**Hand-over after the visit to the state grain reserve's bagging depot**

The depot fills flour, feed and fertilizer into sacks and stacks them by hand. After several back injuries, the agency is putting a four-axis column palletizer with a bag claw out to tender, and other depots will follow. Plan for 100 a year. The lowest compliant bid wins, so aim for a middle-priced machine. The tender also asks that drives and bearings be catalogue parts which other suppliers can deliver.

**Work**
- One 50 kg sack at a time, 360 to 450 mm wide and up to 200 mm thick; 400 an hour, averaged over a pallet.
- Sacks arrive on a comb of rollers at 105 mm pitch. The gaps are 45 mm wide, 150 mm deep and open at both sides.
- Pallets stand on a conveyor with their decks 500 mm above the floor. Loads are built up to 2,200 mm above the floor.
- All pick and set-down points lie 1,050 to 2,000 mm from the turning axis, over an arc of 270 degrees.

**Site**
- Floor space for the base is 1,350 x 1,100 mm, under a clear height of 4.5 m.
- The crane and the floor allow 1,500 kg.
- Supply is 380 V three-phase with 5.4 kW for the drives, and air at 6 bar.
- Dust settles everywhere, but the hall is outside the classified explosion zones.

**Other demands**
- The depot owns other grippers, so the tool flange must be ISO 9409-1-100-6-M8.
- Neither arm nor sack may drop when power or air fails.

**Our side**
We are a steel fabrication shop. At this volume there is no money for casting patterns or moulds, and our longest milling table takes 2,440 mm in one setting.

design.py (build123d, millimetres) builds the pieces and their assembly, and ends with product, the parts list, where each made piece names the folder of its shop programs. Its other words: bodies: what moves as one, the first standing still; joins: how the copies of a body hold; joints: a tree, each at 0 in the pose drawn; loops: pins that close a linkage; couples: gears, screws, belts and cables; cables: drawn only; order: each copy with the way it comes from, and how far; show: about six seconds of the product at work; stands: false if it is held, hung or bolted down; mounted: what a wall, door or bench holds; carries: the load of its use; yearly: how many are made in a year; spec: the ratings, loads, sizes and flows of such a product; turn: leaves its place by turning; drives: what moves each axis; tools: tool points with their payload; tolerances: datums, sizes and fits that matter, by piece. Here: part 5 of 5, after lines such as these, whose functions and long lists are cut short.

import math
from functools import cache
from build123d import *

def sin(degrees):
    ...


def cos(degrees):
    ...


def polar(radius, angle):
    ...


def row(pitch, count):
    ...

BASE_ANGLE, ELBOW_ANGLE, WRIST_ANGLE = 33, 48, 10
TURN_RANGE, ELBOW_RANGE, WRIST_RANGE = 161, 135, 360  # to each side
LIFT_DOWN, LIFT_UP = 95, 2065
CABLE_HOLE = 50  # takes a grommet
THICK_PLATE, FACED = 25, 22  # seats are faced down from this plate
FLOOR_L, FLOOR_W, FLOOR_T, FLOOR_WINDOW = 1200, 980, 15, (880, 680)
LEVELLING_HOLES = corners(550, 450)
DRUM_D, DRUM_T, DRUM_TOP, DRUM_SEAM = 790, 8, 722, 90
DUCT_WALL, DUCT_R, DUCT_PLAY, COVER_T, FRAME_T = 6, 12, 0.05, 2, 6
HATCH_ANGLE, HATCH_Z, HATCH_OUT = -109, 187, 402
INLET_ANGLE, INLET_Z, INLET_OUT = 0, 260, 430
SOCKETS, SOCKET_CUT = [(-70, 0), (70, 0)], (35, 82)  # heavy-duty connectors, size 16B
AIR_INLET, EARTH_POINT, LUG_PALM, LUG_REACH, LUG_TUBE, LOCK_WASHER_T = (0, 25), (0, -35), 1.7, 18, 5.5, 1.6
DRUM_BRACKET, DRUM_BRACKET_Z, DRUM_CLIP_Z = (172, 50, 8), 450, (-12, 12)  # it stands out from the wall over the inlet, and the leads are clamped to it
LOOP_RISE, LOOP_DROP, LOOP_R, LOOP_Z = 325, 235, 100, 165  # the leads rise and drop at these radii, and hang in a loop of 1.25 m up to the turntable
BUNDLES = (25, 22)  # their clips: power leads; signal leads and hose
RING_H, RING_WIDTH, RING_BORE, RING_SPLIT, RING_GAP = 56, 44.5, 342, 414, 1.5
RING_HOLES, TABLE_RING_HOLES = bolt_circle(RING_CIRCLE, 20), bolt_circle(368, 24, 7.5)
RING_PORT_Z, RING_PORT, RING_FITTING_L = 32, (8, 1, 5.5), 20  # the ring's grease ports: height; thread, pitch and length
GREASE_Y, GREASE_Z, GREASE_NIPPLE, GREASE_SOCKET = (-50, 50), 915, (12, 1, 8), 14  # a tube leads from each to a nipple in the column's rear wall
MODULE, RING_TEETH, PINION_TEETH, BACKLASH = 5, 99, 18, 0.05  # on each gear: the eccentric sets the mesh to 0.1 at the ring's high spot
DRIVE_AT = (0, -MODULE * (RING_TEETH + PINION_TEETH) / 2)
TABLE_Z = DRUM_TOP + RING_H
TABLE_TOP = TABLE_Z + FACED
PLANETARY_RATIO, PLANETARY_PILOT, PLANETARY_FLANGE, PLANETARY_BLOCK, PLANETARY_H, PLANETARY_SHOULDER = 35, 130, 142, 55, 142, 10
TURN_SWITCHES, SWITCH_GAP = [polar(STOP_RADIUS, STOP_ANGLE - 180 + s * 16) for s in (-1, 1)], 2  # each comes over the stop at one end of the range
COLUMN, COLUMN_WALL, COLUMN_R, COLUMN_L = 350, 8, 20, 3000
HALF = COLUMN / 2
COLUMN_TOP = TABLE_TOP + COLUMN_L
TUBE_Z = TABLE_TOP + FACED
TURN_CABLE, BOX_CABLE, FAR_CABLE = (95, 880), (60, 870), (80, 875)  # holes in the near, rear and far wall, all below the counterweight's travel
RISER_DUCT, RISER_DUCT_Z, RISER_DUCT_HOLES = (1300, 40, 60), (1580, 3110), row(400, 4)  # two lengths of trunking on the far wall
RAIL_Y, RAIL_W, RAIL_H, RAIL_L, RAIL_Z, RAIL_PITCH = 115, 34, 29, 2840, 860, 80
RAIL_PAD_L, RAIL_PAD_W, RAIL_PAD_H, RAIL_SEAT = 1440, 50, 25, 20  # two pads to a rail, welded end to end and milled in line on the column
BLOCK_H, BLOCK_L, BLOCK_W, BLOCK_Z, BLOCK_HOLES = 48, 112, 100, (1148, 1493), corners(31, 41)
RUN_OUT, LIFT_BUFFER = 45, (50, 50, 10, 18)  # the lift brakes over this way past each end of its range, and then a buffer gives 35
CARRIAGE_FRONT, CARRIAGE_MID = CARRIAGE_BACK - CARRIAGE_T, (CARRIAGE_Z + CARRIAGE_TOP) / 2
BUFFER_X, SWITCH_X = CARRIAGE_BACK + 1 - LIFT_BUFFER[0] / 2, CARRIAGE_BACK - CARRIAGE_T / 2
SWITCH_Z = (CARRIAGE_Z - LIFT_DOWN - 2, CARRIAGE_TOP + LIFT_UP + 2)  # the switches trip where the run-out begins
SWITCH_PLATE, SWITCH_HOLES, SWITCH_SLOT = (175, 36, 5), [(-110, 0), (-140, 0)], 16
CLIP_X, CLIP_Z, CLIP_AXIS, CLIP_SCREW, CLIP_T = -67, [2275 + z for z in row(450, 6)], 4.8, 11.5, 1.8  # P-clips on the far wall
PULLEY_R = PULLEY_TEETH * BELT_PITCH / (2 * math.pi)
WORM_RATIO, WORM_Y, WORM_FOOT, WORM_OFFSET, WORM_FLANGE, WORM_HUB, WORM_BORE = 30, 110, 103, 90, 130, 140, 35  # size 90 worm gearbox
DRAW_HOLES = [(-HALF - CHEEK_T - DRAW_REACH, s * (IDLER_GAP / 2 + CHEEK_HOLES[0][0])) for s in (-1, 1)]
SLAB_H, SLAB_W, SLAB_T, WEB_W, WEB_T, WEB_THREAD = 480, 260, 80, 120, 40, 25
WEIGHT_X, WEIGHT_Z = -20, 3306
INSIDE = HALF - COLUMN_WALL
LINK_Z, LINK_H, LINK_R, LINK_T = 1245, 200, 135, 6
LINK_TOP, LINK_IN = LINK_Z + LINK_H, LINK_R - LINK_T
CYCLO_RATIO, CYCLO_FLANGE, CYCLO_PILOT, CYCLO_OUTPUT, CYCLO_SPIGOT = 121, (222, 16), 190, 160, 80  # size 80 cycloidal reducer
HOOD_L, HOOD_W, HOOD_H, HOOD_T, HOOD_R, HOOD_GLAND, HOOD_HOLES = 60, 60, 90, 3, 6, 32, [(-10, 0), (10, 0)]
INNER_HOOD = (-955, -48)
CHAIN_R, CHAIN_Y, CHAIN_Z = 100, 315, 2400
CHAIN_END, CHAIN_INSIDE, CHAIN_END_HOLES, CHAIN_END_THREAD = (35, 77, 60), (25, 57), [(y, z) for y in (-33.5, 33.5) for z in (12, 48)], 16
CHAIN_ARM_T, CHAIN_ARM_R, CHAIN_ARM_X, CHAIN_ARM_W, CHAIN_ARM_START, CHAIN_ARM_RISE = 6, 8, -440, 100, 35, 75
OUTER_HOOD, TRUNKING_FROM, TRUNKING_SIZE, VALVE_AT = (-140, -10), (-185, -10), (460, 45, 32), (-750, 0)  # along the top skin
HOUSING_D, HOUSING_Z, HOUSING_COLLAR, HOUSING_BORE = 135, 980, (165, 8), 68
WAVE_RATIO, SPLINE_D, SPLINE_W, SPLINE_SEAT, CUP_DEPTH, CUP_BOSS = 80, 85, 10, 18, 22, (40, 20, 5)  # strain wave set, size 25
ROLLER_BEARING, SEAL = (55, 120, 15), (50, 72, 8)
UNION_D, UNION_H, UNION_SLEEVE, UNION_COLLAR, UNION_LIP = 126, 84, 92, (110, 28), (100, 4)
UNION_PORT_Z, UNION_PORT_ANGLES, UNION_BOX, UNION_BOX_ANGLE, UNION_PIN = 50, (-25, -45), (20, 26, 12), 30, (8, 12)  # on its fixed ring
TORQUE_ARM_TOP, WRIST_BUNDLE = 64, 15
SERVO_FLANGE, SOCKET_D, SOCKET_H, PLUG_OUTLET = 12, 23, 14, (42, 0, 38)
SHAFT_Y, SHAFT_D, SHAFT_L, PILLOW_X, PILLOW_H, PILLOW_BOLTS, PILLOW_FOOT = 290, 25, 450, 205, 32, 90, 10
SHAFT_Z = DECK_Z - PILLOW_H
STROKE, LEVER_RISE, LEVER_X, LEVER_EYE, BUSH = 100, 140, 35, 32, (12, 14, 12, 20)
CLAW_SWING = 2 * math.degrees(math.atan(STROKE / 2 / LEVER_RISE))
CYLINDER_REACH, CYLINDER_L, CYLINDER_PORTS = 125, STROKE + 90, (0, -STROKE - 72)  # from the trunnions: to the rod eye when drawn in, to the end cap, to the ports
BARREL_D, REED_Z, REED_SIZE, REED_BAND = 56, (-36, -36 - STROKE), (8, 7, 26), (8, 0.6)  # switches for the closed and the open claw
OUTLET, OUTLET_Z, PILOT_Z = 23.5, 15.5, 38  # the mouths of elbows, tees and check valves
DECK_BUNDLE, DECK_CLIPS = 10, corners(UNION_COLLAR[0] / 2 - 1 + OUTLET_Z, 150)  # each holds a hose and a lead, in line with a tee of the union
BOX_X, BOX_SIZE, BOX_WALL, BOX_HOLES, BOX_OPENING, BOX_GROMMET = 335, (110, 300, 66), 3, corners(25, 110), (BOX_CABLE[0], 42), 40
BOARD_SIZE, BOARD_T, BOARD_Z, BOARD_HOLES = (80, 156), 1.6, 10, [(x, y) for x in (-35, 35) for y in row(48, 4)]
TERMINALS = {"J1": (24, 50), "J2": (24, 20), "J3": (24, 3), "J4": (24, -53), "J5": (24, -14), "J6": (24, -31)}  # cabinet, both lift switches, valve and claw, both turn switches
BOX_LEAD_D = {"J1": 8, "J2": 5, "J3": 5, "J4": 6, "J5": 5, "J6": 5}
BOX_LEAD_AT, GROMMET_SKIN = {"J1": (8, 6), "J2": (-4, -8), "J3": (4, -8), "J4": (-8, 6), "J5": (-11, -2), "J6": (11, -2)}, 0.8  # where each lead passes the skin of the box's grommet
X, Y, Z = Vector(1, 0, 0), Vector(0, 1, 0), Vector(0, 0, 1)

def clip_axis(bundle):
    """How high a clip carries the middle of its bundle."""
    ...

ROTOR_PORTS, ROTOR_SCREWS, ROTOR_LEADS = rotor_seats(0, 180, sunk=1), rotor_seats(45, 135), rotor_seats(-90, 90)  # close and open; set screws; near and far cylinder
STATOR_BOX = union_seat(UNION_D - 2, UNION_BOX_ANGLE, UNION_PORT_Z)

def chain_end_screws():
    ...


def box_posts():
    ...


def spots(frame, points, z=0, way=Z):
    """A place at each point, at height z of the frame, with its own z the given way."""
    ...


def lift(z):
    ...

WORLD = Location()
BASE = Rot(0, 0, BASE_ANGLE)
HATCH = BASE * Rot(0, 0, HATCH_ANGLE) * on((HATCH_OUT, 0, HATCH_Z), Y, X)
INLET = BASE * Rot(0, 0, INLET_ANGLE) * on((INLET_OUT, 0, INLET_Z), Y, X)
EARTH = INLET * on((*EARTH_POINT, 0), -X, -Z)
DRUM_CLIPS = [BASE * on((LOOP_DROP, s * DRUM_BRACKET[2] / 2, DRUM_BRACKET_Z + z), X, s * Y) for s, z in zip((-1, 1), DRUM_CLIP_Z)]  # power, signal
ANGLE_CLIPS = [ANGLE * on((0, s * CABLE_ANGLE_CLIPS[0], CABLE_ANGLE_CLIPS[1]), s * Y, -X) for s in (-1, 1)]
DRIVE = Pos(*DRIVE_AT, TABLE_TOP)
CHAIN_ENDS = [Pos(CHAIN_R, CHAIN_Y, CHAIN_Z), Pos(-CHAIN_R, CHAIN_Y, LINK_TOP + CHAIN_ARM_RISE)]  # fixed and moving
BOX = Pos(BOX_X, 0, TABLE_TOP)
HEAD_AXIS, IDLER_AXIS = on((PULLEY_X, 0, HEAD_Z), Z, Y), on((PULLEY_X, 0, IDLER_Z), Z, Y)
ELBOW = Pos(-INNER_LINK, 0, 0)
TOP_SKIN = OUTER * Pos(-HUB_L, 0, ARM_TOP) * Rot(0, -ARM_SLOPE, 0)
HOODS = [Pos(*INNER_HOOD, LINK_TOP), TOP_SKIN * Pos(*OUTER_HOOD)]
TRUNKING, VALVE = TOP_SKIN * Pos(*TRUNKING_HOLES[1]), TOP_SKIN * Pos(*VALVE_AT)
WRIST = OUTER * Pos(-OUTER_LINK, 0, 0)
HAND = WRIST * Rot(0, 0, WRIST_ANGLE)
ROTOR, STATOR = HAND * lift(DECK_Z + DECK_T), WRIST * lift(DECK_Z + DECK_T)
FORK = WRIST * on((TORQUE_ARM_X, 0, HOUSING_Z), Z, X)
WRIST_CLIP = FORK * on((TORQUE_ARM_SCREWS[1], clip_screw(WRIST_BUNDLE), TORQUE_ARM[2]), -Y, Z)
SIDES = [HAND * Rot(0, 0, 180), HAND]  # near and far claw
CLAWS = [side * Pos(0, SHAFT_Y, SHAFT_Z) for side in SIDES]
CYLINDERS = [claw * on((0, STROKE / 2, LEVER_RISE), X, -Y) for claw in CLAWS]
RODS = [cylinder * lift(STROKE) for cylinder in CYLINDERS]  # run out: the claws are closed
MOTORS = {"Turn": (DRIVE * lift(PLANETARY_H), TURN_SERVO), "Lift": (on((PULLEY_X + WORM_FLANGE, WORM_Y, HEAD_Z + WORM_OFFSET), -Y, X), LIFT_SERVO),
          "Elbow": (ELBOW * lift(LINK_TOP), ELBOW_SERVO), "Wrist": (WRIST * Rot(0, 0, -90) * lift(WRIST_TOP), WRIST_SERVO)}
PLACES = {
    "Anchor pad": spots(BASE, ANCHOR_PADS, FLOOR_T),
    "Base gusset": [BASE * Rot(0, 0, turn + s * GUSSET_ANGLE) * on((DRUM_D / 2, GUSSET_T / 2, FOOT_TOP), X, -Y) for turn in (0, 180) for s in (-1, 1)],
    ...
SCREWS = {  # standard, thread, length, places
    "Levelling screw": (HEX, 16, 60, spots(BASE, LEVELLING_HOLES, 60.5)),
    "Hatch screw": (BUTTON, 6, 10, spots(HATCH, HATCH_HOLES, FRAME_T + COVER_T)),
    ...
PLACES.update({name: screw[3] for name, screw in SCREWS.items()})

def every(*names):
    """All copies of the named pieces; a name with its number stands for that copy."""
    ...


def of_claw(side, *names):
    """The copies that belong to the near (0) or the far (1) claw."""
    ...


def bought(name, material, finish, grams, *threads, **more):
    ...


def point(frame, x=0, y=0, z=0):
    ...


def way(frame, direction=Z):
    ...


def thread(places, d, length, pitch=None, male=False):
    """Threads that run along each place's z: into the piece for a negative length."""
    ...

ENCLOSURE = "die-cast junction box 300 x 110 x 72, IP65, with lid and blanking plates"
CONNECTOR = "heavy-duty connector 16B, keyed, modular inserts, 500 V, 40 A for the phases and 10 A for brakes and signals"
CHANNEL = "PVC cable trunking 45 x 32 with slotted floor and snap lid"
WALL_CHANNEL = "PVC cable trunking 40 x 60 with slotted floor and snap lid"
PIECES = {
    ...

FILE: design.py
    "Air union": bought("push-in bulkhead union M16 x 1.5, 8 mm tube, 10 bar", "brass", "nickel", 35, thread([WORLD], 16, -7, 1.5, True)),
    "Panel socket": bought(CONNECTOR, "aluminium", "grey paint", 290),
    "Panel plug": bought(CONNECTOR, "aluminium", "grey paint", 380),
    "Chain end": bought("energy chain, inside 25 x 57, radius 100, 1.6 m, with both end brackets and their tie combs", "PA6-GF30", "black plastic", 750, thread(chain_end_screws(), 5, -CHAIN_END_THREAD)),
    "Hood gland": bought("conduit gland M32 x 1.5, nylon", "PA6", "black plastic", 25, thread([WORLD], HOOD_GLAND, -14, 1.5, True)),
    "Hood gland nut": bought("gland locknut M32 x 1.5, nylon", "PA6", "black plastic", 5, thread([WORLD], HOOD_GLAND, 6, 1.5)),
    **{f"{name} grommet": bought(f"rubber grommet{kind} for a {hole} mm hole, {wall} mm panel", "rubber", "black rubber", grams, flexible=True)
       for name, kind, hole, wall, grams in (("Column", "", CABLE_HOLE, COLUMN_WALL, 9), ("Box", ", blind,", BOX_GROMMET, BOX_WALL, 5))},
    "Junction box": bought(ENCLOSURE, "aluminium", "#d6d6d2 paint", 750, thread(spots(WORLD, box_posts(), BOX_SIZE[2]), 4, -12), thread(spots(WORLD, BOARD_HOLES, BOARD_Z), 3, -8)),
    "Junction lid": bought(ENCLOSURE, "aluminium", "#e4e4e0 paint", 450),
    "Blanking plate": bought(ENCLOSURE, "PA6", "black plastic", 12),
    "Trunking": bought(CHANNEL, "PVC", "white plastic", 140),
    "Trunking lid": bought(CHANNEL, "PVC", "white plastic", 60),
    "Column trunking": bought(WALL_CHANNEL, "PVC", "grey plastic", 560),
    "Column trunking lid": bought(WALL_CHANNEL, "PVC", "grey plastic", 150),
}
PIECES["Floor plate"]["threads"] = thread(spots(WORLD, LEVELLING_HOLES), 16, FLOOR_T)
PIECES["Switch plate"]["threads"] = thread([Pos(SWITCH_X, 0)], 12, SWITCH_PLATE[2], 1)
PIECES["Turntable"]["threads"] = thread(spots(WORLD, TURN_SWITCHES), 12, FACED, 1)
PIECES["Column foot"]["threads"] = thread(spots(WORLD, DRAW_HOLES), 10, FACED)
for name, nipple in zip(("Near column half", "Far column half"), PLACES["Grease nipple"]):
    PIECES[name]["threads"] = thread([lift(-TUBE_Z) * nipple], GREASE_NIPPLE[0], -COLUMN_WALL, GREASE_NIPPLE[1])

BODIES = {
    "base": every("Floor plate"),

    "column": every("Slewing inner ring", "Turntable", "Table screw", "Stop dog", "Ring fitting", "Grease nipple", "Eccentric", "Eccentric screw", "Planetary flange", "Planetary case", "Planetary screw",
                    "Turn motor", "Turn motor screw", "Motor plug-1", "Motor plug-2", "Motor plug-3", "Motor plug-4", "Column foot", "Near column half", "Far column half", "Head plate",
                    "Column gusset", "Rail pad", "Lifting pad", "Lifting lug", "Column dowel", "Column bolt", "Rail", "Rail screw", "Lift stop", "Guide bar", "Weight rest", "Rest screw",
                    "Buffer bridge", "Bridge screw", "Lift buffer", "Buffer post", "Placard", "Placard frame", "Placard screw", "Column cover", "Middle cover", "Top cover", "Door screw", "Switch plate",
                    "Switch washer", "Switch screw", "Cable clip", "Clip screw", "Limit switch", "Switch nut", "Chain trough", "Trough screw", "Chain end-1", *every("Chain screw")[:4],
                    "Column trunking", "Column trunking screw", "Column trunking lid", "Column grommet", "Box grommet", "Junction box", "Blanking plate", "Box screw", "Signal board",
                    "Board screw", "Junction lid", "Lid screw", "Worm case", "Gearbox screw", "Lift motor", "Lift motor screw", "Bearing stand", "Stand foot",
                    "Stand screw", "Stand housing", "Stand bolt", "Idler axle", "Idler inner ring", "Idler spacer", "Idler cheek", "Axle screw", "Cheek washer", "Cheek screw", "Cheek lug",
                    "Draw screw", "Draw nut", "Cable angle", "Angle screw", "Power clip-2", "Signal clip-2", "Angle clip screw", "Lock block", "Service pin",
                    "Lift belt"),
    "pinion": every("Planetary output", "Pinion", "End washer-1", "Pinion screw"),
    "turn rotor": every("Turn rotor", "Planetary input"),
    "head pulley": every("Head shaft", "Head pulley", "Pulley key", "Worm key", "Worm wheel", "End washer-2", "Head shaft screw", "Pulley set screw", "Stand inner ring", "Stand set screw"),
    "lift rotor": every("Lift rotor", "Worm"),
    "return pulley": every("Return pulley", "Idler outer ring"),
    "counterweight": every("Weight slab", "Weight web", "Weight bolt", "End clamp", "Weight clamp screw", "Back plate", "Back plate screw", "Weight shoe", "Shoe washer", "Shoe screw"),
    "inner link": every("Guide block", "Carriage plate", "Carriage screw", "Belt clamp", "Carriage clamp screw", "Inner wrap", "Inner bottom", "Inner top", "Inner rib", "Upper brace",
                        "Lower brace", "Reducer seat", "Motor seat", "Striker", "Loop arm", "Loop arm screw", "Cable saddle", "Chain end-2", *every("Chain screw")[4:], "Conduit hood-1",
                        "Elbow stop", "Stop dowel", "Elbow stop screw", "Elbow buffer",
                        "Hood gland-1", "Hood gland nut-1", "Inner hood screw", "Cycloidal case", "Reducer screw", "Elbow motor", "Elbow motor screw", "Motor plug-5", "Motor plug-6"),
    "elbow rotor": every("Elbow rotor", "Cycloidal input", "Coupling hub", "Coupling spider", "Coupling set screw"),
    "outer link": every("Cycloidal output", "Outer wrap", "Outer bottom", "Outer top", "Outer rib", "Hub plate", "Hub screw", "Elbow striker", "Striker screw", "Hub cover", "Hub cover screw", "Conduit hood-2",
                        "Hood gland-2", "Hood gland nut-2", "Outer hood screw", "Trunking", "Trunking screw", "Trunking lid", "Valve", "Valve coil", "Valve fitting", "Valve screw",
                        "Wrist head", "Wrist housing", "Housing screw", "Circular spline", "Spline screw", "Wrist motor", "Wrist motor screw", "Motor plug-7", "Motor plug-8",
                        "Shaft seal", "Roller outer ring", "Roller seal", "Outer ring screw", "Wrist nipple", "Union stator", "Air elbow", "Torque arm", "Torque arm screw", "Wrist clip"),
    "wrist rotor": every("Wrist rotor", "Wave generator", "Generator washer", "Generator screw"),
    "hand": every("Wrist shaft", "Flexspline", "Cup ring", "Cup screw", "Roller inner ring", "Inner ring screw", "Tool dowel", "Hand post", "Tool screw", "Hand deck", "Post screw",
                  "Rod anchor", "Anchor screw", "Anchor pin", "Pillow housing", "Pillow screw", "Union rotor", "Union set screw", "Union tee", "Deck clip", "Deck clip screw"),
}
CLAW_NAMES = ("near", "far")
for side, name in enumerate(CLAW_NAMES):
    BODIES[f"{name} claw"] = of_claw(side, "Claw shaft", "Claw arm", "Claw lever", "Claw bar", "Claw finger", "Trunnion bush", "Pillow ring", "Pillow set screw")
    BODIES[f"{name} cylinder"] = of_claw(side, "Claw cylinder", "Trunnion pin", "Reed switch", "Switch band", "Air tee", "Check valve")
    BODIES[f"{name} rod"] = of_claw(side, "Cylinder rod", "Rod nut", "Rod eye")


def joined(how, host, *names):
    return [[copy, every(host)[0], how] for copy in every(*names)]


def paired(how, first, second):
    return [[a, b, how] for a, b in zip(every(first), every(second))]


JOINS = [  # cut edges are deburred; the steel is MAG welded, the claws are TIG welded
    *joined("weld", "Floor plate", "Foot plate", "Anchor pad"), *joined("weld", "Foot plate", "Drum", "Base gusset"),
    *joined("weld", "Drum", "Base gusset", "Drum top", "Hatch duct", "Inlet duct", "Drum bracket"), *paired("weld", "Hatch frame", "Hatch duct"), *paired("weld", "Inlet plate", "Inlet duct"),
    *joined("weld", "Near column half", "Far column half", "Column foot", "Head plate", "Column gusset-1", "Column gusset-2", "Column gusset-3", "Rail pad-1", "Rail pad-2", "Guide bar-1", "Lifting pad-1"),
    *joined("weld", "Far column half", "Column foot", "Head plate", "Column gusset-4", "Column gusset-5", "Column gusset-6", "Rail pad-3", "Rail pad-4", "Guide bar-2", "Lifting pad-2", "Lock block"),
    *joined("weld", "Column foot", "Column gusset"), *paired("weld", "Rail pad-1", "Rail pad-2"), *paired("weld", "Rail pad-3", "Rail pad-4"),
    *paired("weld", "Lift stop", "Head plate"), *paired("weld", "Turn stop", "Drum top"), *paired("weld", "Stop dog", "Turntable"),
    *paired("weld", "Lifting lug", "Lifting pad"), *paired("weld", "Bearing stand", "Stand foot"), *paired("weld", "Cheek lug", "Idler cheek"),
    *joined("weld", "Inner wrap", "Inner bottom", "Inner top", "Inner rib", "Reducer seat", "Motor seat", "Carriage plate", "Upper brace", "Lower brace"),
    *joined("weld", "Carriage plate", "Inner bottom", "Inner top", "Upper brace", "Lower brace", "Striker"), *joined("weld", "Inner bottom", "Inner rib", "Reducer seat"),
    *joined("weld", "Inner top", "Motor seat"),
    *joined("weld", "Outer wrap", "Outer bottom", "Outer top", "Outer rib", "Hub plate", "Wrist head"), *joined("weld", "Wrist head", "Outer bottom", "Outer top"),
    *joined("weld", "Outer bottom", "Outer rib"), *joined("weld", "Hub plate", "Outer top"),
    *[[bar, other, "weld"] for side in (0, 1) for bar in of_claw(side, "Claw bar") for other in of_claw(side, "Claw arm", "Claw finger")],
    *[[hub, *of_claw(side, "Claw shaft"), "weld"] for side in (0, 1) for hub in of_claw(side, "Claw arm", "Claw lever")],
    *joined("press", "Turntable", "Column dowel"), *joined("press", "Wrist shaft", "Tool dowel"), *joined("press", "Wrist housing", "Shaft seal"),
    *joined("press", "Return pulley", "Idler outer ring"), *joined("rests", "Lock block-3", "Service pin"),
    *joined("snap", "Near column half", "Column grommet-1"), *joined("snap", "Far column half", "Column grommet-2", "Column grommet-3"), *joined("snap", "Junction box", "Box grommet"),
    *joined("press", "Reducer seat", "Stop dowel"),
    *[[band, *of_claw(side, "Claw cylinder"), "clamp"] for side in (0, 1) for band in of_claw(side, "Switch band")], *paired("clamp", "Switch band", "Reed switch"),
    *paired("press", "Trunnion bush", "Claw lever"),
]


def hinge(name, on_body, moves, frame, axis=Z, span=None):
    return {"name": name, "type": "hinge", "on": on_body, "moves": moves, "at": point(frame), "axis": way(frame, axis), **({"range": span} if span else {})}


JOINTS = [
    hinge("turn", "base", "column", lift(DRUM_TOP + RING_H / 2), span=[BASE_ANGLE - TURN_RANGE, BASE_ANGLE + TURN_RANGE]),
    {"name": "lift", "type": "slide", "on": "column", "moves": "inner link", "at": [-HALF - RAIL_SEAT - RAIL_H / 2, 0, CARRIAGE_MID], "axis": [0, 0, 1], "range": [-LIFT_DOWN, LIFT_UP]},
    hinge("elbow", "inner link", "outer link", ELBOW * lift(LINK_Z + 20), span=[-ELBOW_RANGE - ELBOW_ANGLE, ELBOW_RANGE - ELBOW_ANGLE]),
    hinge("wrist", "outer link", "hand", WRIST * lift(HOUSING_Z + ROLLER_BEARING[2] / 2), span=[-WRIST_RANGE - WRIST_ANGLE, WRIST_RANGE - WRIST_ANGLE]),
    hinge("pinion", "column", "pinion", DRIVE),
    hinge("turn rotor", "column", "turn rotor", MOTORS["Turn"][0]),
    hinge("head pulley", "column", "head pulley", HEAD_AXIS),
    hinge("lift rotor", "column", "lift rotor", MOTORS["Lift"][0]),
    hinge("return pulley", "column", "return pulley", IDLER_AXIS),
    {"name": "counterweight", "type": "slide", "on": "column", "moves": "counterweight", "at": [WEIGHT_X, 0, WEIGHT_Z], "axis": [0, 0, -1], "range": [-LIFT_DOWN, LIFT_UP]},
    hinge("elbow rotor", "inner link", "elbow rotor", MOTORS["Elbow"][0]),
    hinge("wrist rotor", "outer link", "wrist rotor", MOTORS["Wrist"][0]),
]
for name, claw, cylinder in zip(CLAW_NAMES, CLAWS, CYLINDERS):
    JOINTS += [hinge(f"{name} claw", "hand", f"{name} claw", claw, -X, [-CLAW_SWING, 0]),
               hinge(f"{name} cylinder", f"{name} claw", f"{name} cylinder", cylinder, X, [-CLAW_SWING, 0]),
               {"name": f"{name} rod", "type": "slide", "on": f"{name} cylinder", "moves": f"{name} rod", "at": point(cylinder), "axis": way(cylinder), "range": [-STROKE, 0]}]

COUPLES = [
    {"follows": "pinion", "drive": "turn", "ratio": RING_TEETH / PINION_TEETH, "between": ["Pinion-1", "Slewing outer ring-1"], "planet": True},
    {"follows": "turn rotor", "drive": "pinion", "ratio": PLANETARY_RATIO, "between": ["Planetary input-1", "Planetary output-1"], "unit": True},
    {"follows": "head pulley", "drive": "lift", "ratio": math.degrees(1 / PULLEY_R), "between": ["Head pulley-1", "Belt clamp-1"], "belt": "Lift belt-1"},
    {"follows": "return pulley", "drive": "head pulley", "between": ["Return pulley-1", "Head pulley-1"], "belt": "Lift belt-1"},
    {"follows": "counterweight", "drive": "head pulley", "ratio": math.radians(PULLEY_R), "between": ["End clamp-1", "Head pulley-1"], "belt": "Lift belt-1"},
    {"follows": "lift rotor", "drive": "head pulley", "ratio": WORM_RATIO, "between": ["Worm-1", "Worm wheel-1"], "unit": True},
    {"follows": "elbow rotor", "drive": "elbow", "ratio": CYCLO_RATIO, "between": ["Cycloidal input-1", "Cycloidal output-1"], "unit": True},
    {"follows": "wrist rotor", "drive": "wrist", "ratio": -WAVE_RATIO, "between": ["Wave generator-1", "Flexspline-1"], "unit": True},
]

# The speeds are those of each axis alone, with the claw empty. The bag only lies in the fingers, so with a bag the controller keeps the claw's level acceleration under 2.5 m/s2
DRIVES = [
    {"joint": "turn", "by": every("Turn motor", "Turn rotor"), "rated": 1040, "peak": 2000, "speed": 90, "brake": True},
    {"joint": "lift", "by": every("Lift motor", "Lift rotor"), "rated": 2060, "peak": 4200, "speed": 700, "brake": True},  # 223 and 455 N m at the gearbox
    {"joint": "elbow", "by": every("Elbow motor", "Elbow rotor"), "rated": 390, "peak": 480, "speed": 120, "brake": True},  # the drive is held to 5 N m, which brings up to 760 of the reducer's 784 N m when it slows the arm
    {"joint": "wrist", "by": every("Wrist motor", "Wrist rotor"), "rated": 63, "peak": 120, "speed": 200, "brake": True},  # drive and brake keep under the gear's 137 N m; the flexspline's screws carry 186
    *[{"joint": f"{name} rod", "by": of_claw(side, "Claw cylinder", "Cylinder rod"), "rated": 990, "peak": 1178, "speed": 250, "brake": False} for side, name in enumerate(CLAW_NAMES)],
]


def put(*names, via=Z, travel=100):
    return {"put": every(*names), "from": list(via), "travel": travel}


def each(name, travel=40, sign=1, only=None):
    """The copies come in along their own z, one step for each way."""
    steps = {}
    for copy, place in zip(every(name), PLACES[name]):
        if only is None or copy in only:
            steps.setdefault(tuple(way(place, Z * sign)), []).append(copy)
    return [put(*group, via=via, travel=travel) for via, group in steps.items()]


def drive_in(*names, only=None):
    return [step for name in names for step in each(name, SCREWS[name][2] + 15, only=only)]


def group(name, via, travel, *steps):
    """Built aside, then brought in as one."""
    return [{"group": name, "steps": list(steps)}, {"put": ["@" + name], "from": list(via), "travel": travel}]


def claw_steps(side):
    """Shaft, levers, arms, bars and fingers are welded in one jig, and the levers' eyes are then reamed in line."""
    mine = of_claw(side, "Trunnion bush", "Trunnion pin", "Pillow screw", "Pillow set screw", "Anchor pin")
    along, out, name = Vector(way(SIDES[side], X)), Vector(way(SIDES[side], Y)), CLAW_NAMES[side]
    levers, arms, housings, rings = [of_claw(side, piece) for piece in ("Claw lever", "Claw arm", "Pillow housing", "Pillow ring")]
    return [*group(f"{name} claw", out, 500,
                   put(*of_claw(side, "Claw shaft")), *[put(hub, via=along * s, travel=SHAFT_L / 2) for pair in (levers, arms) for hub, s in zip(pair, (-1, 1))],
                   put(*of_claw(side, "Claw bar"), via=-out), put(*of_claw(side, "Claw finger"), via=-out), *each("Trunnion bush", 30, only=mine),
                   *group(f"{name} cylinder", Z, 200, put(*of_claw(side, "Claw cylinder", "Cylinder rod")), put(*of_claw(side, "Rod nut"), via=-out), put(*of_claw(side, "Rod eye"), via=-out),
                          put(*of_claw(side, "Air tee", "Check valve")), put(*of_claw(side, "Reed switch")), {"put": of_claw(side, "Switch band"), "in_place": "opened"}),
                   *each("Trunnion pin", 50, only=mine),
                   put(housings[0], rings[0], via=-along), put(housings[1], rings[1], via=along), *drive_in("Pillow set screw", only=mine)),
            *drive_in("Pillow screw", only=mine), *each("Anchor pin", 60, only=mine)]


UNDER_BLOCKS = [screw for screw, place in zip(every("Rail screw"), PLACES["Rail screw"]) if any(abs(place.position.Z - z) < BLOCK_L / 2 + 10 for z in BLOCK_Z)]
ORDER = [
    put("Floor plate"), put("Foot plate"), put("Anchor pad"), put("Drum"), put("Hatch duct", via=way(HATCH)), put("Inlet duct", via=way(INLET)), put("Base gusset", travel=700),
    put("Hatch frame", via=way(HATCH)), put("Inlet plate", via=way(INLET)), put("Drum bracket", travel=400), put("Drum top"), put("Turn stop"),
    *group("levelling", Z, 80, put("Levelling screw"), put("Levelling nut", via=-Z)),
    *[{"put": every(name), "path": [way(INLET, -Z * INLET_OUT), [0, 0, DRUM_TOP]]} for name in ("Earth lug", "Earth lock washer", "Earth screw")],
    *each("Panel socket"), *drive_in("Socket screw"), put("Air union", via=way(INLET)),
    *each("Turn buffer"),
    put("Slewing outer ring", "Slewing inner ring"), *drive_in("Ring screw"), *[{"put": [fitting], "path": [way(place, Z * 20), [0, 0, 100]]} for fitting, place in zip(every("Ring fitting"), PLACES["Ring fitting"])],
    *group("turntable", Z, 100, put("Turntable"), put("Stop dog", via=-Z), *each("Column dowel", 60), put("Eccentric"), *drive_in("Eccentric screw")),
    *[{"put": [screw], "path": [[0, 0, HATCH_Z - DRUM_TOP - 30], [-x, -y, 0], way(HATCH, Z * 600)]} for screw, (x, y) in zip(every("Table screw"), TABLE_RING_HOLES)],
    *group("cable angle", Z, 60, put("Cable angle"), put("Power clip-2", "Signal clip-2", via=-X), *drive_in("Angle clip screw")), *drive_in("Angle screw"),
    *group("column", Z, 100,
           put("Near column half"), put("Guide bar-1", via=Y, travel=200), *group("far half", Y, 100, put("Far column half"), put("Guide bar-2", via=-Y, travel=200)),
           put("Column foot", via=-Z), put("Head plate"), put("Rail pad-1", "Rail pad-3", via=-X), put("Rail pad-2", "Rail pad-4", via=-X), put("Lift stop", via=-X),
           *[put(gusset, via=way(place, X)) for gusset, place in zip(every("Column gusset"), PLACES["Column gusset"])],
           *each("Lifting pad"), put("Lifting lug-1", via=-Y), put("Lifting lug-2", via=Y), put("Lock block-1", via=-X), put("Lock block-2", "Lock block-3", via=Y),
           put("Rail", "Guide block", via=-X), *drive_in("Rail screw", only=set(every("Rail screw")) - set(UNDER_BLOCKS)),
           {**put(*UNDER_BLOCKS, via=-X, travel=45), "aside": {block: [0, 0, 160] for block in every("Guide block")}}, put("Lift buffer-3", via=-Z, travel=40),
           *group("counterweight", -Z, WEIGHT_Z + SLAB_H - TABLE_TOP,
                  put("Weight web"), put("End clamp", via=X), *drive_in("Weight clamp screw"), put("Weight slab-1", via=-Y), put("Weight slab-2", via=Y),
                  *drive_in("Weight bolt"), *each("Weight shoe"), *each("Shoe washer"), *drive_in("Shoe screw")),
           *[step for k in (1, 2) for step in group(f"rest {k}", -Z, 200, put(f"Weight rest-{k}"), put(f"Lift buffer-{3 + k}", travel=40))], *drive_in("Rest screw")),
    *drive_in("Column bolt"),
    *group("turn gear", Z, 150, put("Planetary flange", "Planetary case", "Planetary input", "Planetary output"), put("Pinion", via=-Z), put("End washer-1", via=-Z), *drive_in("Pinion screw")),
    *drive_in("Planetary screw"), put("Turn motor", "Turn rotor"), *drive_in("Turn motor screw"),
    *group("return pulley", -X, 300,
           put("Return pulley"), put("Idler inner ring-1", "Idler outer ring-1", via=-Y), put("Idler axle", via=Y), put("Idler inner ring-2", "Idler outer ring-2", via=Y),
           *each("Idler spacer"), *[step for k, via in ((1, -Y), (2, Y)) for step in group(f"cheek {k}", via, 100, put(f"Idler cheek-{k}"), put(f"Cheek lug-{k}", via=-X))],
           *drive_in("Axle screw")),
    *each("Cheek washer"), *drive_in("Cheek screw"), {"put": every("Draw nut"), "path": [[0, 0, 15], [-300, 0, 0]]}, {"put": every("Draw screw"), "path": [[0, 0, 80], [-300, 0, 0]]},
    *group("buffer bridge", -X, 250, put("Buffer bridge"), put("Buffer post", via=-Z), put("Lift buffer-1", "Lift buffer-2", travel=40)), *drive_in("Bridge screw"),
    *group("head drive", Z, 200,
           put("Worm case", "Worm", "Worm wheel"),
           *group("head shaft", -Y, 200, put("Head shaft"), put("Pulley key", "Worm key", travel=30), put("Head pulley", via=-Y, travel=200), *drive_in("Pulley set screw")),
           put("End washer-2", via=Y), *drive_in("Head shaft screw")),
    *drive_in("Gearbox screw"), *group("bearing stand", -Y, 150, put("Stand foot"), put("Bearing stand")), *drive_in("Stand screw"),
    put("Stand housing", "Stand inner ring", via=-Y), *drive_in("Stand bolt", "Stand set screw"), put("Lift motor", "Lift rotor", via=X), *drive_in("Lift motor screw"),
    *group("inner link", -X, 200,
           put("Inner wrap"), put("Inner bottom", via=-Z), put("Reducer seat", via=-Z), put("Inner rib", travel=250), put("Motor seat"), put("Inner top"), put("Carriage plate", via=X),
           put("Upper brace", via=-X), put("Lower brace", via=-X), put("Striker-1", "Striker-2", via=-Z), put("Striker-3")),
    *drive_in("Carriage screw"),
    # The belt is laid with the return pulley slack, and the carriage on the service pin. The counterweight then stands on its rests, with its clamp in the rear door:
    # each end of the belt is laid into the teeth in sight, and gets its own back plate through that door. The carriage is clamped from the front.
    {"put": every("Belt clamp"), "path": [[0, 0, 200], [-300, 0, 0]]}, {"put": every("Lift belt"), "in_place": "threaded"},
    *[{"put": every(name), "path": [[70, 0, 0], [0, 0, -LIFT_UP - RUN_OUT], [300, 0, 0]]} for name in ("Back plate", "Back plate screw")], *drive_in("Carriage clamp screw"),
    *group("elbow reducer", -Z, 200, put("Cycloidal case", "Cycloidal output", "Cycloidal input"), put("Coupling hub-1"), *drive_in("Coupling set screw", only=["Coupling set screw-1"]),
           put("Coupling spider")), *drive_in("Reducer screw"),
    *group("elbow motor", Z, 220, put("Elbow motor", "Elbow rotor"), put("Coupling hub-2", via=-Z), *drive_in("Coupling set screw", only=["Coupling set screw-2"])), *drive_in("Elbow motor screw"),
    *each("Stop dowel", 60), *group("elbow stop", -Z, 60, put("Elbow stop"), *each("Elbow buffer")), *drive_in("Elbow stop screw"),
    *group("outer link", -Z, 100,
           put("Outer wrap"), put("Outer bottom", via=-Z), put("Outer rib", travel=150), put("Hub plate"), put("Outer top"), put("Wrist head", travel=150),
           put("Elbow striker"), *drive_in("Striker screw")),
    *drive_in("Hub screw"), put("Hub cover", via=-Z), *drive_in("Hub cover screw"),
    *group("wrist unit", -Z, 120,
           put("Wrist housing"), put("Shaft seal", via=-Z), put("Roller outer ring", "Roller inner ring", "Roller seal", via=-Z), *drive_in("Outer ring screw"), put("Wrist nipple", via=way(WRIST, Y)),
           *group("wrist shaft", -Z, 200, put("Wrist shaft"), put("Tool dowel", via=-Z)),  # the dowel is pressed in with the back of the flange on the anvil
           *drive_in("Inner ring screw"), put("Flexspline"), put("Cup ring"), *drive_in("Cup screw"), put("Circular spline"), *drive_in("Spline screw")),
    *drive_in("Housing screw"),
    *group("wrist motor", Z, 100, put("Wrist motor", "Wrist rotor"), put("Wave generator", via=-Z), put("Generator washer", via=-Z), *drive_in("Generator screw")),
    *drive_in("Wrist motor screw"),
    put("Hand post", via=-Z), *drive_in("Tool screw"),
    *group("rotary union", -Z, 120, put("Union rotor", "Union stator"), *each("Union tee"), *each("Air elbow")), *drive_in("Union set screw"),
    put("Torque arm", via=way(FORK)), put("Wrist clip", via=way(FORK)), *drive_in("Torque arm screw"),
    *group("claw", -Z, 150, put("Hand deck"), put("Rod anchor"), *drive_in("Anchor screw"), put("Deck clip"), *drive_in("Deck clip screw"), *claw_steps(0), *claw_steps(1)), *drive_in("Post screw"),
    *each("Column grommet"), *each("Column trunking"), *drive_in("Column trunking screw"), *each("Column trunking lid"),
    put("Chain trough", via=Y), *drive_in("Trough screw"), put("Loop arm"), put("Cable saddle"), *drive_in("Loop arm screw"), put("Chain end", via=-X), *drive_in("Chain screw"),
    *each("Conduit hood"), *drive_in("Inner hood screw", "Outer hood screw"), *each("Hood gland"),
    *[{"put": [nut], "path": [way(hood, -Z * 15), way(hood, X * 80), way(hood, Z * 100)]} for nut, hood in zip(every("Hood gland nut"), HOODS)],
    put("Trunking", via=way(TRUNKING)), *drive_in("Trunking screw"), put("Trunking lid", via=way(TRUNKING)),
    *group("valve", way(VALVE), 100, put("Valve", "Valve coil"), *each("Valve fitting")), *drive_in("Valve screw"),
    *each("Switch plate"), *each("Switch washer"), *drive_in("Switch screw"), *each("Limit switch", 70), *each("Switch nut", 70), *each("Cable clip"), *drive_in("Clip screw"),
    *group("junction box", Z, 100, put("Junction box", "Blanking plate"), *each("Box grommet")), *drive_in("Box screw"), put("Signal board"), *drive_in("Board screw"), put("Junction lid"), *drive_in("Lid screw"),
    *each("Motor plug", 20), *each("Panel plug"), *each("Grease nipple"), put("Service pin", travel=130),
    *[{"put": [copy], "path": [way(clip, Z * 60), [0, 0, HATCH_Z - DRUM_BRACKET_Z], [-v for v in point(clip, z=60)[:2]] + [0], way(HATCH, Z * 600)]}
      for clip, *pair in zip(DRUM_CLIPS, ("Power clip-1", "Signal clip-1"), every("Drum clip screw")) for copy in pair],
    put("Placard", via=-Y), put("Placard frame", via=-Y), *drive_in("Placard screw"), put("Column cover", "Middle cover", "Top cover", via=X), *drive_in("Door screw"),
    put("Hatch cover", via=way(HATCH)), *drive_in("Hatch screw"),
]


def run(body, radius, *corners):
    """A cable's way on one body: straight between the corners, and round each of them."""
    corners = [Vector(corner) for corner in corners]
    ways = [(b - a).normalized() for a, b in zip(corners, corners[1:])]
    marks = [(corners[0], ways[0])]
    for corner, before, after in zip(corners[1:], ways, ways[1:]):
        setback = radius * math.tan(math.radians(before.get_angle(after)) / 2)
        marks += [(corner - before * setback, before), (corner + after * setback, after)]
    return [mark(body, at, heading) for at, heading in marks + [(corners[-1], ways[-1])]]


def mark(body, at, heading):
    return [body, [round(v, 2) for v in at], [round(v, 4) for v in heading]]


def moved(shift, *corners):
    return [Vector(corner) + shift for corner in corners]


def to_plug(number, lead):
    """The last corner before a motor's plug, and the plug's outlet."""
    plug, (x, y, z) = PLACES["Motor plug"][number], PLUG_OUTLET
    return [point(plug, x + lead, y, z), point(plug, x, y, z)]


def from_inlet(at, depth, bundle, angle):
    """From the inlet plate over to the drum's clip, and down through the hanging loop; then where it rises to the turntable's clip. It lies at that angle in its bundle."""
    d, (u, v) = BUNDLES[bundle], polar(6.5, angle)
    y, arch = (2 * bundle - 1) * (DRUM_BRACKET[2] / 2 + clip_axis(d)) + v, DRUM_BRACKET_Z + 70 + u
    loop = [mark("base", point(BASE, LOOP_DROP - LOOP_R + x, y, LOOP_Z - z), way(BASE, Vector(-z, 0, -x).normalized())) for x, z in (polar(LOOP_R - u, turn) for turn in (90, 180))]
    x, side, _ = point(ANGLE_CLIPS[bundle], z=clip_axis(d))
    return [*run("base", 36, point(INLET, *at, -depth), point(INLET, *at, LOOP_RISE + u - INLET_OUT), point(BASE, LOOP_RISE + u, y, arch), point(BASE, LOOP_DROP - u, y, arch),
                 point(BASE, LOOP_DROP - u, y, LOOP_Z)), *loop], [(x + u, side + v, TABLE_Z)]


def rising(start, z):
    """The corners from the slewing ring's bore straight up through the turntable's clip."""
    return [*start, (*start[0][:2], z)]


def far_hole(slot):
    """One of nine places in the far wall's grommet: a corner inside the column, and the one outside under the trunking."""
    x, rise = FAR_CABLE[0] + 11 * (slot % 3 - 1), 12 * (slot // 3 - 1)
    return [(x, INSIDE - 45, FAR_CABLE[1] + rise), (x, HALF + 40 - rise, FAR_CABLE[1] + rise)]


def up_the_trunking(start, slot, top):
    """The corners from the slewing ring's bore or the rear wall, under the counterweight's lowest place, and up the outside of the column."""
    inner, outer = far_hole(slot)
    return [*(rising(start, inner[2]) if len(start) == 1 else start), inner, outer, (*outer[:2], top)]


def to_the_head(start, slot, plug):
    corners, (below, outlet) = up_the_trunking(start, slot, COLUMN_TOP + 30), to_plug(plug, 30)
    return run("column", 36, *corners, (*below[:2], COLUMN_TOP + 30), outlet)


def to_the_elbow(start, k, *corners):
    """One of the arm's six leads: up the trunking, side by side through the chain, and in two layers along the loop arm and the link's top."""
    lane, side, z = -9.3 * (k - 2.5), 5.5 * (k - 2.5), LINK_TOP + CHAIN_ARM_T + 6 + 9 * (k % 2)
    (fixed, moving), (x, y) = CHAIN_ENDS, INNER_HOOD
    return [*run("column", 32, *up_the_trunking(start, (0, 2, 3, 5, 7, 8)[k], RISER_DUCT_Z[0] + RISER_DUCT[0] / 2 + 20), point(fixed, 0, lane, -35), point(fixed, 0, lane, CHAIN_END[2])),
            *run("inner link", 32, point(moving, 0, lane, CHAIN_END[2]), (-CHAIN_R, CHAIN_Y + lane, z), (CHAIN_ARM_X + side, CHAIN_Y - side, z), (CHAIN_ARM_X + side, y - side, z),
                 (x + 100, y - side, z), (x + 50, y - side, z + 18), *corners)]


def over_the_elbow(shift):
    """From hood to hood; the top of the arch stands near the elbow axis."""
    return [mark("inner link", Vector(point(HOODS[0], z=HOOD_H + 24)) + shift, Z), mark("inner link", Vector(*INNER_HOOD, 0) + ARCH + shift, ARCH_WAY),
            mark("outer link", Vector(point(HOODS[1], z=HOOD_H + 200)) + shift, -Z), mark("outer link", Vector(point(HOODS[1], z=HOOD_H + 24)) + shift, way(HOODS[1], -Z))]


def to_the_wrist(start, k, y, z, *corners):
    """On through the inner hood and the arch, and along the trunking at (y, z)."""
    shift, (hood_x, hood_y) = Vector(polar(6.5, 90 * k)), OUTER_HOOD
    end, inner = TRUNKING_FROM[0] - TRUNKING_SIZE[0], [Vector(point(HOODS[0], z=height)) + shift for height in (34, HOOD_H - 15)]
    return [*to_the_elbow(start, k, *inner), *over_the_elbow(shift),
            *run("outer link", 28, Vector(point(HOODS[1], z=HOOD_H - 20)) + shift, point(TOP_SKIN, hood_x, hood_y + y / 3, z), point(TOP_SKIN, hood_x - 47, hood_y + y, z),
                 point(TOP_SKIN, end - 8, hood_y + y, z), *corners)]


def into_box(terminal):
    """The corners from the box's opening to a terminal block of the signal board."""
    shift = Vector(0, *BOX_LEAD_AT[terminal])
    return [Vector(point(BOX, -BOX_SIZE[0] / 2 - 25, *BOX_OPENING)) + shift, Vector(point(BOX, -BOX_SIZE[0] / 2 + 14, *BOX_OPENING)) + shift, point(BOX, *TERMINALS[terminal], BOARD_Z + BOARD_T + 6)]


def cable(d, finish, *parts):
    return {"d": d, "finish": finish, "through": [spot for part in parts for spot in part]}


def mouth(fitting, side, lead=0, z=OUTLET_Z):
    """The mouth on one side of a tee, elbow or check valve, or a point so far before it."""
    return point(fitting, side * (OUTLET + lead), 0, z)


def to_the_union(start, shift, *corners):
    """From the valve down the near side of the link, and through the clip on the torque arm; shift is its place in that clip."""
    x, y, _ = start[-1]
    top, below = [point(WRIST_CLIP, shift[0], along, clip_axis(WRIST_BUNDLE) + shift[1]) for along in (36, -26)]
    return run("outer link", 24, *start, (x, y, top[2]), top, below, *corners)


def to_the_claw(side, line, d, shift, start, *corners):
    """From the union through a clip on the deck, and in a free bow, which takes up the cylinder's swing, to the closing (0) or opening (1) port of the near or far cylinder."""
    out, fitting = 1 - 2 * line, PLACES[("Check valve", "Air tee")[line]][side]
    (x, y), z = DECK_CLIPS[0], clip_axis(DECK_BUNDLE)
    deck = [point(ROTOR, out * (x - shift + u), (2 * side - 1) * (y + v), z + w) for u, v, w in ((0, -30, 0), (0, 35, 0), (10, 65, 30))]
    return [*run("hand", 3 * d, *start, *deck), *run(f"{CLAW_NAMES[side]} cylinder", 3 * d, *[mouth(fitting, out, 70 + shift, height) for height in (-30, OUTLET_Z + 8 - d)], *corners)]


BLACK, HOSE, WIRE = "black rubber", "#e2b321 plastic", "grey plastic"
ARCH, ARCH_WAY = Vector(-190, -90, 1735), Vector(-cos(25), -sin(25), 0)
POWER = [from_inlet((SOCKETS[0][0], v), 8, 0, 90 * k) for k, v in enumerate(row(15, 5)[1:])]
SIGNAL = [from_inlet((SOCKETS[1][0], v), 8, 1, 60 * k) for k, v in enumerate(row(15, 5))]
AIR = from_inlet(AIR_INLET, 1, 1, -60)
REAR_HOLE = [(HALF - 50, *BOX_CABLE), (HALF + 18, *BOX_CABLE)]

# Supply, from the cabinet through the two connectors on the drum:
#   380 V three-phase, 5.4 kW: four servo drives in the cabinet, on one DC link with a capacitor module of 2 kJ. The controller holds their joint draw to 5.4 kW. Power cables (4 cores, and 2 for the 24 V brake) from the left connector:
#     turn 4.5 A (13.5 peak), 12 mm; lift 5.5 A (16.5 peak), 12 mm; elbow 3 A (9 peak), 10 mm; wrist 1.3 A (4 peak), 9 mm. A brake relay in the cabinet feeds each brake, 0.8 A at most.
#   5 V from each drive to its multi-turn absolute encoder, and 3.6 V from the drive's battery, which keeps the count: a screened cable of 7 or 8 mm from the right connector.
#     After a change of motor, battery or reducer, the zero is set again at the gauge holes, and the lift's at its lower switch.
#   24 V DC, 1 A: the signal cable to J1 of the signal board, with two valve commands, four limit inputs and two claw inputs. J2 and J3 feed the lift's limit switches, J5 and J6 the turn's.
#     J4 feeds both valve coils (125 mA each) and, on from the valve's plug through the slip ring, the reed switches: those of both cylinders lie in series, one pair for the closed claw and one for the open.
#   6 bar air: 8 mm hose from the bulkhead union to the valve, from it to the rotary union, and from its tees to both cylinders. Each opening hose also pilots its cylinder's check valve.
#   Grease: a 6 mm tube from each nipple in the rear wall to the slewing ring.
#   Earth: each power cable's core, and a wire from the left connector to a lug on its own screw on the inlet plate.
#   The limit switches open the safety relay at once, which takes the drives' torque off and drops the brakes; the valve keeps its position and its air.
#     After a stop button on cabinet or pendant, or a power failure, the relay waits 1.5 s, in which the drives stop the arm within 2.5 m/s2. A 24 V buffer feeds brakes and controls for 2 s.
#   The fuses and breakers are in the cabinet. Belt, ring gear and arm run open, so the robot works inside a fence whose gate is in the stop circuit
#   The cables in the drum are rated for torsion of 180 degrees a metre. Between their clips on drum and turntable they hang free for 1.25 m, and twist 129 degrees a metre at most.
CABLES = [
    cable(12, BLACK, POWER[2][0], run("column", 40, *rising(POWER[2][1], TURN_CABLE[1] - 5), (TURN_CABLE[0] + 7, -110, TURN_CABLE[1] - 5), (TURN_CABLE[0] + 7, DRIVE_AT[1], TURN_CABLE[1] - 5), *to_plug(0, 60))),
    cable(8, BLACK, SIGNAL[3][0], run("column", 26, *rising(SIGNAL[3][1], TURN_CABLE[1] + 5), (TURN_CABLE[0] - 10, -110, TURN_CABLE[1] + 5), (TURN_CABLE[0] - 10, -218, TURN_CABLE[1] + 5), *to_plug(1, 32))),
    cable(12, BLACK, POWER[3][0], to_the_head(POWER[3][1], 4, 2)),
    cable(8, BLACK, SIGNAL[4][0], to_the_head(SIGNAL[4][1], 1, 3)),
    cable(10, BLACK, POWER[0][0], to_the_elbow(POWER[0][1], 4, (INNER_HOOD[0] - 5, INNER_HOOD[1] - 15, LINK_TOP + 32), *to_plug(4, 60))),
    cable(8, BLACK, SIGNAL[0][0], to_the_elbow(SIGNAL[0][1], 5, (INNER_HOOD[0] - 75, INNER_HOOD[1] - 18, LINK_TOP + 48), *to_plug(5, 58))),
    cable(9, BLACK, POWER[1][0], to_the_wrist(POWER[1][1], 0, -14, 14, point(TOP_SKIN, VALVE_AT[0] + 20, -40, 45), *to_plug(6, 30))),
    cable(7, BLACK, SIGNAL[1][0], to_the_wrist(SIGNAL[1][1], 1, -7, 22, point(TOP_SKIN, VALVE_AT[0] + 20, -32, 70), *to_plug(7, 30))),
    cable(8, HOSE, AIR[0], to_the_wrist(AIR[1], 2, 10, 11, point(PLACES["Valve fitting"][0], z=32), point(PLACES["Valve fitting"][0], z=23))),
    cable(BOX_LEAD_D["J1"], WIRE, SIGNAL[2][0], run("column", 25, *rising(SIGNAL[2][1], BOX_CABLE[1] + 6), *moved(Vector(0, 8, 6), *REAR_HOLE), *into_box("J1"))),
    cable(BOX_LEAD_D["J4"], WIRE, to_the_wrist([*into_box("J4")[::-1], *moved(Vector(0, -8, 0), *REAR_HOLE[::-1])], 3, 3, 23, point(VALVE, 74, -7, 25), point(VALVE, 56, -3, 46))),
    cable(4, WIRE, run("outer link", 15, *[point(VALVE, x, 0, z) for x, z in ((49, 74), (49, 92), (-49, 92), (-49, 74))])),
    *[cable(BOX_LEAD_D[f"J{2 + k}"], WIRE, run("column", 16, point(switch, z=55), point(switch, z=85), (CLIP_X - 8 + 8 * k, HALF + 22, z),
                         *[(CLIP_X, HALF + CLIP_AXIS, height) for height in (z - 80, 1000)] * k, *moved(Vector(4 * k - 2, 0, 4 * k - 2), (20, HALF + 35, 900), *far_hole(6)[::-1]),
                         *moved(Vector(0, 8 * k - 4, -8), *REAR_HOLE), *into_box(f"J{2 + k}")))
      for k, (switch, z) in enumerate(zip(PLACES["Limit switch"], SWITCH_Z))],
    *[cable(BOX_LEAD_D[f"J{5 + k}"], WIRE, run("column", 16, point(switch, z=55), point(switch, z=105 + 6 * k), (266, -160, 875 + 6 * k), (228, 20, 850 + 6 * k), *into_box(f"J{5 + k}")))
      for k, switch in enumerate(PLACES["Limit switch"][2:])],
    cable(5, "#8fb31f plastic", run("base", 15, *[point(INLET, SOCKETS[0][0], -30, z) for z in (-8, -45)], point(EARTH, 38, 0, 45), *[point(EARTH, x, 0, LUG_TUBE / 2) for x in (38, LUG_REACH)])),
    *[cable(32, BLACK, [mark(body, point(end, 0, y, CHAIN_END[2]), heading) for body, end, heading in zip(("column", "inner link"), CHAIN_ENDS, (Z, -Z))]) for y in (-18, 18)],
    cable(28, BLACK, over_the_elbow(Vector())),

    *[cable(8, HOSE, to_the_union([point(port, z=23), point(port, z=53)], (u, 1), mouth(elbow, 1, 22), mouth(elbow, 1)))
      for port, elbow, u in zip(PLACES["Valve fitting"][1:], PLACES["Air elbow"], (3.3, -3.3))],
    cable(5, WIRE, to_the_union([point(VALVE, -50, y, 60) for y in (-12, -85)], (0, -4.8), point(STATOR, *polar(80, 15), UNION_H + 45),
                                *[point(STATOR * STATOR_BOX, UNION_BOX[1] / 2 + rise, 0, UNION_BOX[2] / 2 + 1) for rise in (25, 0)])),
    *[cable(8, HOSE, to_the_claw(side, line, 8, -0.9, [mouth(tee, 2 * side - 1, lead) for lead in (0, 20)], mouth(fitting, 1 - 2 * line)))
      for line, (tee, name) in enumerate(zip(PLACES["Union tee"], ("Check valve", "Air tee"))) for side, fitting in enumerate(PLACES[name])],
    *[cable(8, HOSE, run(f"{name} cylinder", 25, mouth(tee, 1), mouth(tee, 1, 28), mouth(valve, 1, 28, PILOT_Z), mouth(valve, 1, 0, PILOT_Z)))
      for name, tee, valve in zip(CLAW_NAMES, PLACES["Air tee"], PLACES["Check valve"])],
    *[cable(3, WIRE, to_the_claw(side, line, 3, 3.4, [point(ROTOR * outlet, z=6), point(ROTOR * outlet, z=22), point(ROTOR, (1 - 2 * line) * 64, (2 * side - 1) * 77, 8)],
                                 *[point(switch, 0, BARREL_D / 2 + REED_SIZE[1] + rise) for rise in (20, 0)]))  # tied along the hoses
      for side, outlet in enumerate(ROTOR_LEADS) for line, switch in enumerate(PLACES["Reed switch"][2 * side:2 * side + 2][::-1])],
    *[cable(6, "white plastic", run("column", 20, point(fitting, z=RING_FITTING_L), (0, y, DRUM_TOP + RING_PORT_Z), (0, y, GREASE_Z), point(nipple, z=-COLUMN_WALL - GREASE_SOCKET)))
      for fitting, nipple, y in zip(PLACES["Ring fitting"], PLACES["Grease nipple"], GREASE_Y)],
    *[cable(d, finish, run("base", 0, point(INLET, *at, z), point(INLET, *at, z + 15)), [mark("base", point(BASE, reach, -370, d / 2 + rise), way(BASE, -Y))])  # to the cabinet
      for d, finish, at, z, reach, rise in ((40, BLACK, SOCKETS[0], 120, 730, 0), (40, BLACK, SOCKETS[1], 120, 800, 0), (8, HOSE, AIR_INLET, 29, 765, 40))],
]

product = {
    "name": "Column palletizer with bag claw",
    "yearly": 100,
    "pieces": PIECES,
    "bodies": BODIES,
    "joins": JOINS,
    "joints": JOINTS,
    "loops": [{"between": [f"{name} rod", "hand"], "at": point(rod, z=CYLINDER_REACH), "axis": way(rod, X)} for name, rod in zip(CLAW_NAMES, RODS)],
    "couples": COUPLES,
    "drives": DRIVES,
    "tools": [{"on": "Hand deck-1", "at": point(HAND, z=SHAFT_Z - 200), "payload_kg": 50}],
    "cables": CABLES,
    "order": ORDER,
    "tolerances": {"together": [["Reducer seat", "Elbow stop"]]},  # both dowels bear the stop's blow, so their holes are reamed through both pieces, which then stay a pair
    "show": [
        {"move": {"near rod": -STROKE, "far rod": -STROKE}, "seconds": 0.65},
        {"move": {"lift": -90}, "seconds": 0.4},
        {"move": {"near rod": 0, "far rod": 0}, "seconds": 0.65},
        {"move": {"lift": 1000, "turn": 80, "elbow": -70, "wrist": 90}, "seconds": 2.5},
        {"move": {"near rod": -STROKE, "far rod": -STROKE}, "seconds": 0.65},
        {"move": {"lift": 0, "turn": 0, "elbow": 0, "wrist": 0, "near rod": 0, "far rod": 0}, "seconds": 2.25},
    ],
    "carries": [{"on": every("Claw finger"), "newtons": 500}],  # a bag of 50 kg
    "stands": False,
    "mounted": ["Floor plate-1"],
    "spec": {
        "grams": 1250000,
        "volts": 380, "watts": 5400,
        "mates": [["Wrist shaft-1", "PCD 100"]],
        "flows": [{"of": "air", "bar": 6, "in": point(INLET, *AIR_INLET, FRAME_T + 20), "out": point(PLACES["Valve fitting"][0], z=-3), "bore": 5}],  # as far as the valve
        "work": [{"drive": f"{name} rod", "by": "fluid", "out": f"{name} claw", "travel": round(CLAW_SWING), "newtons": 50000, "rated": 990} for name in CLAW_NAMES],
    },
}
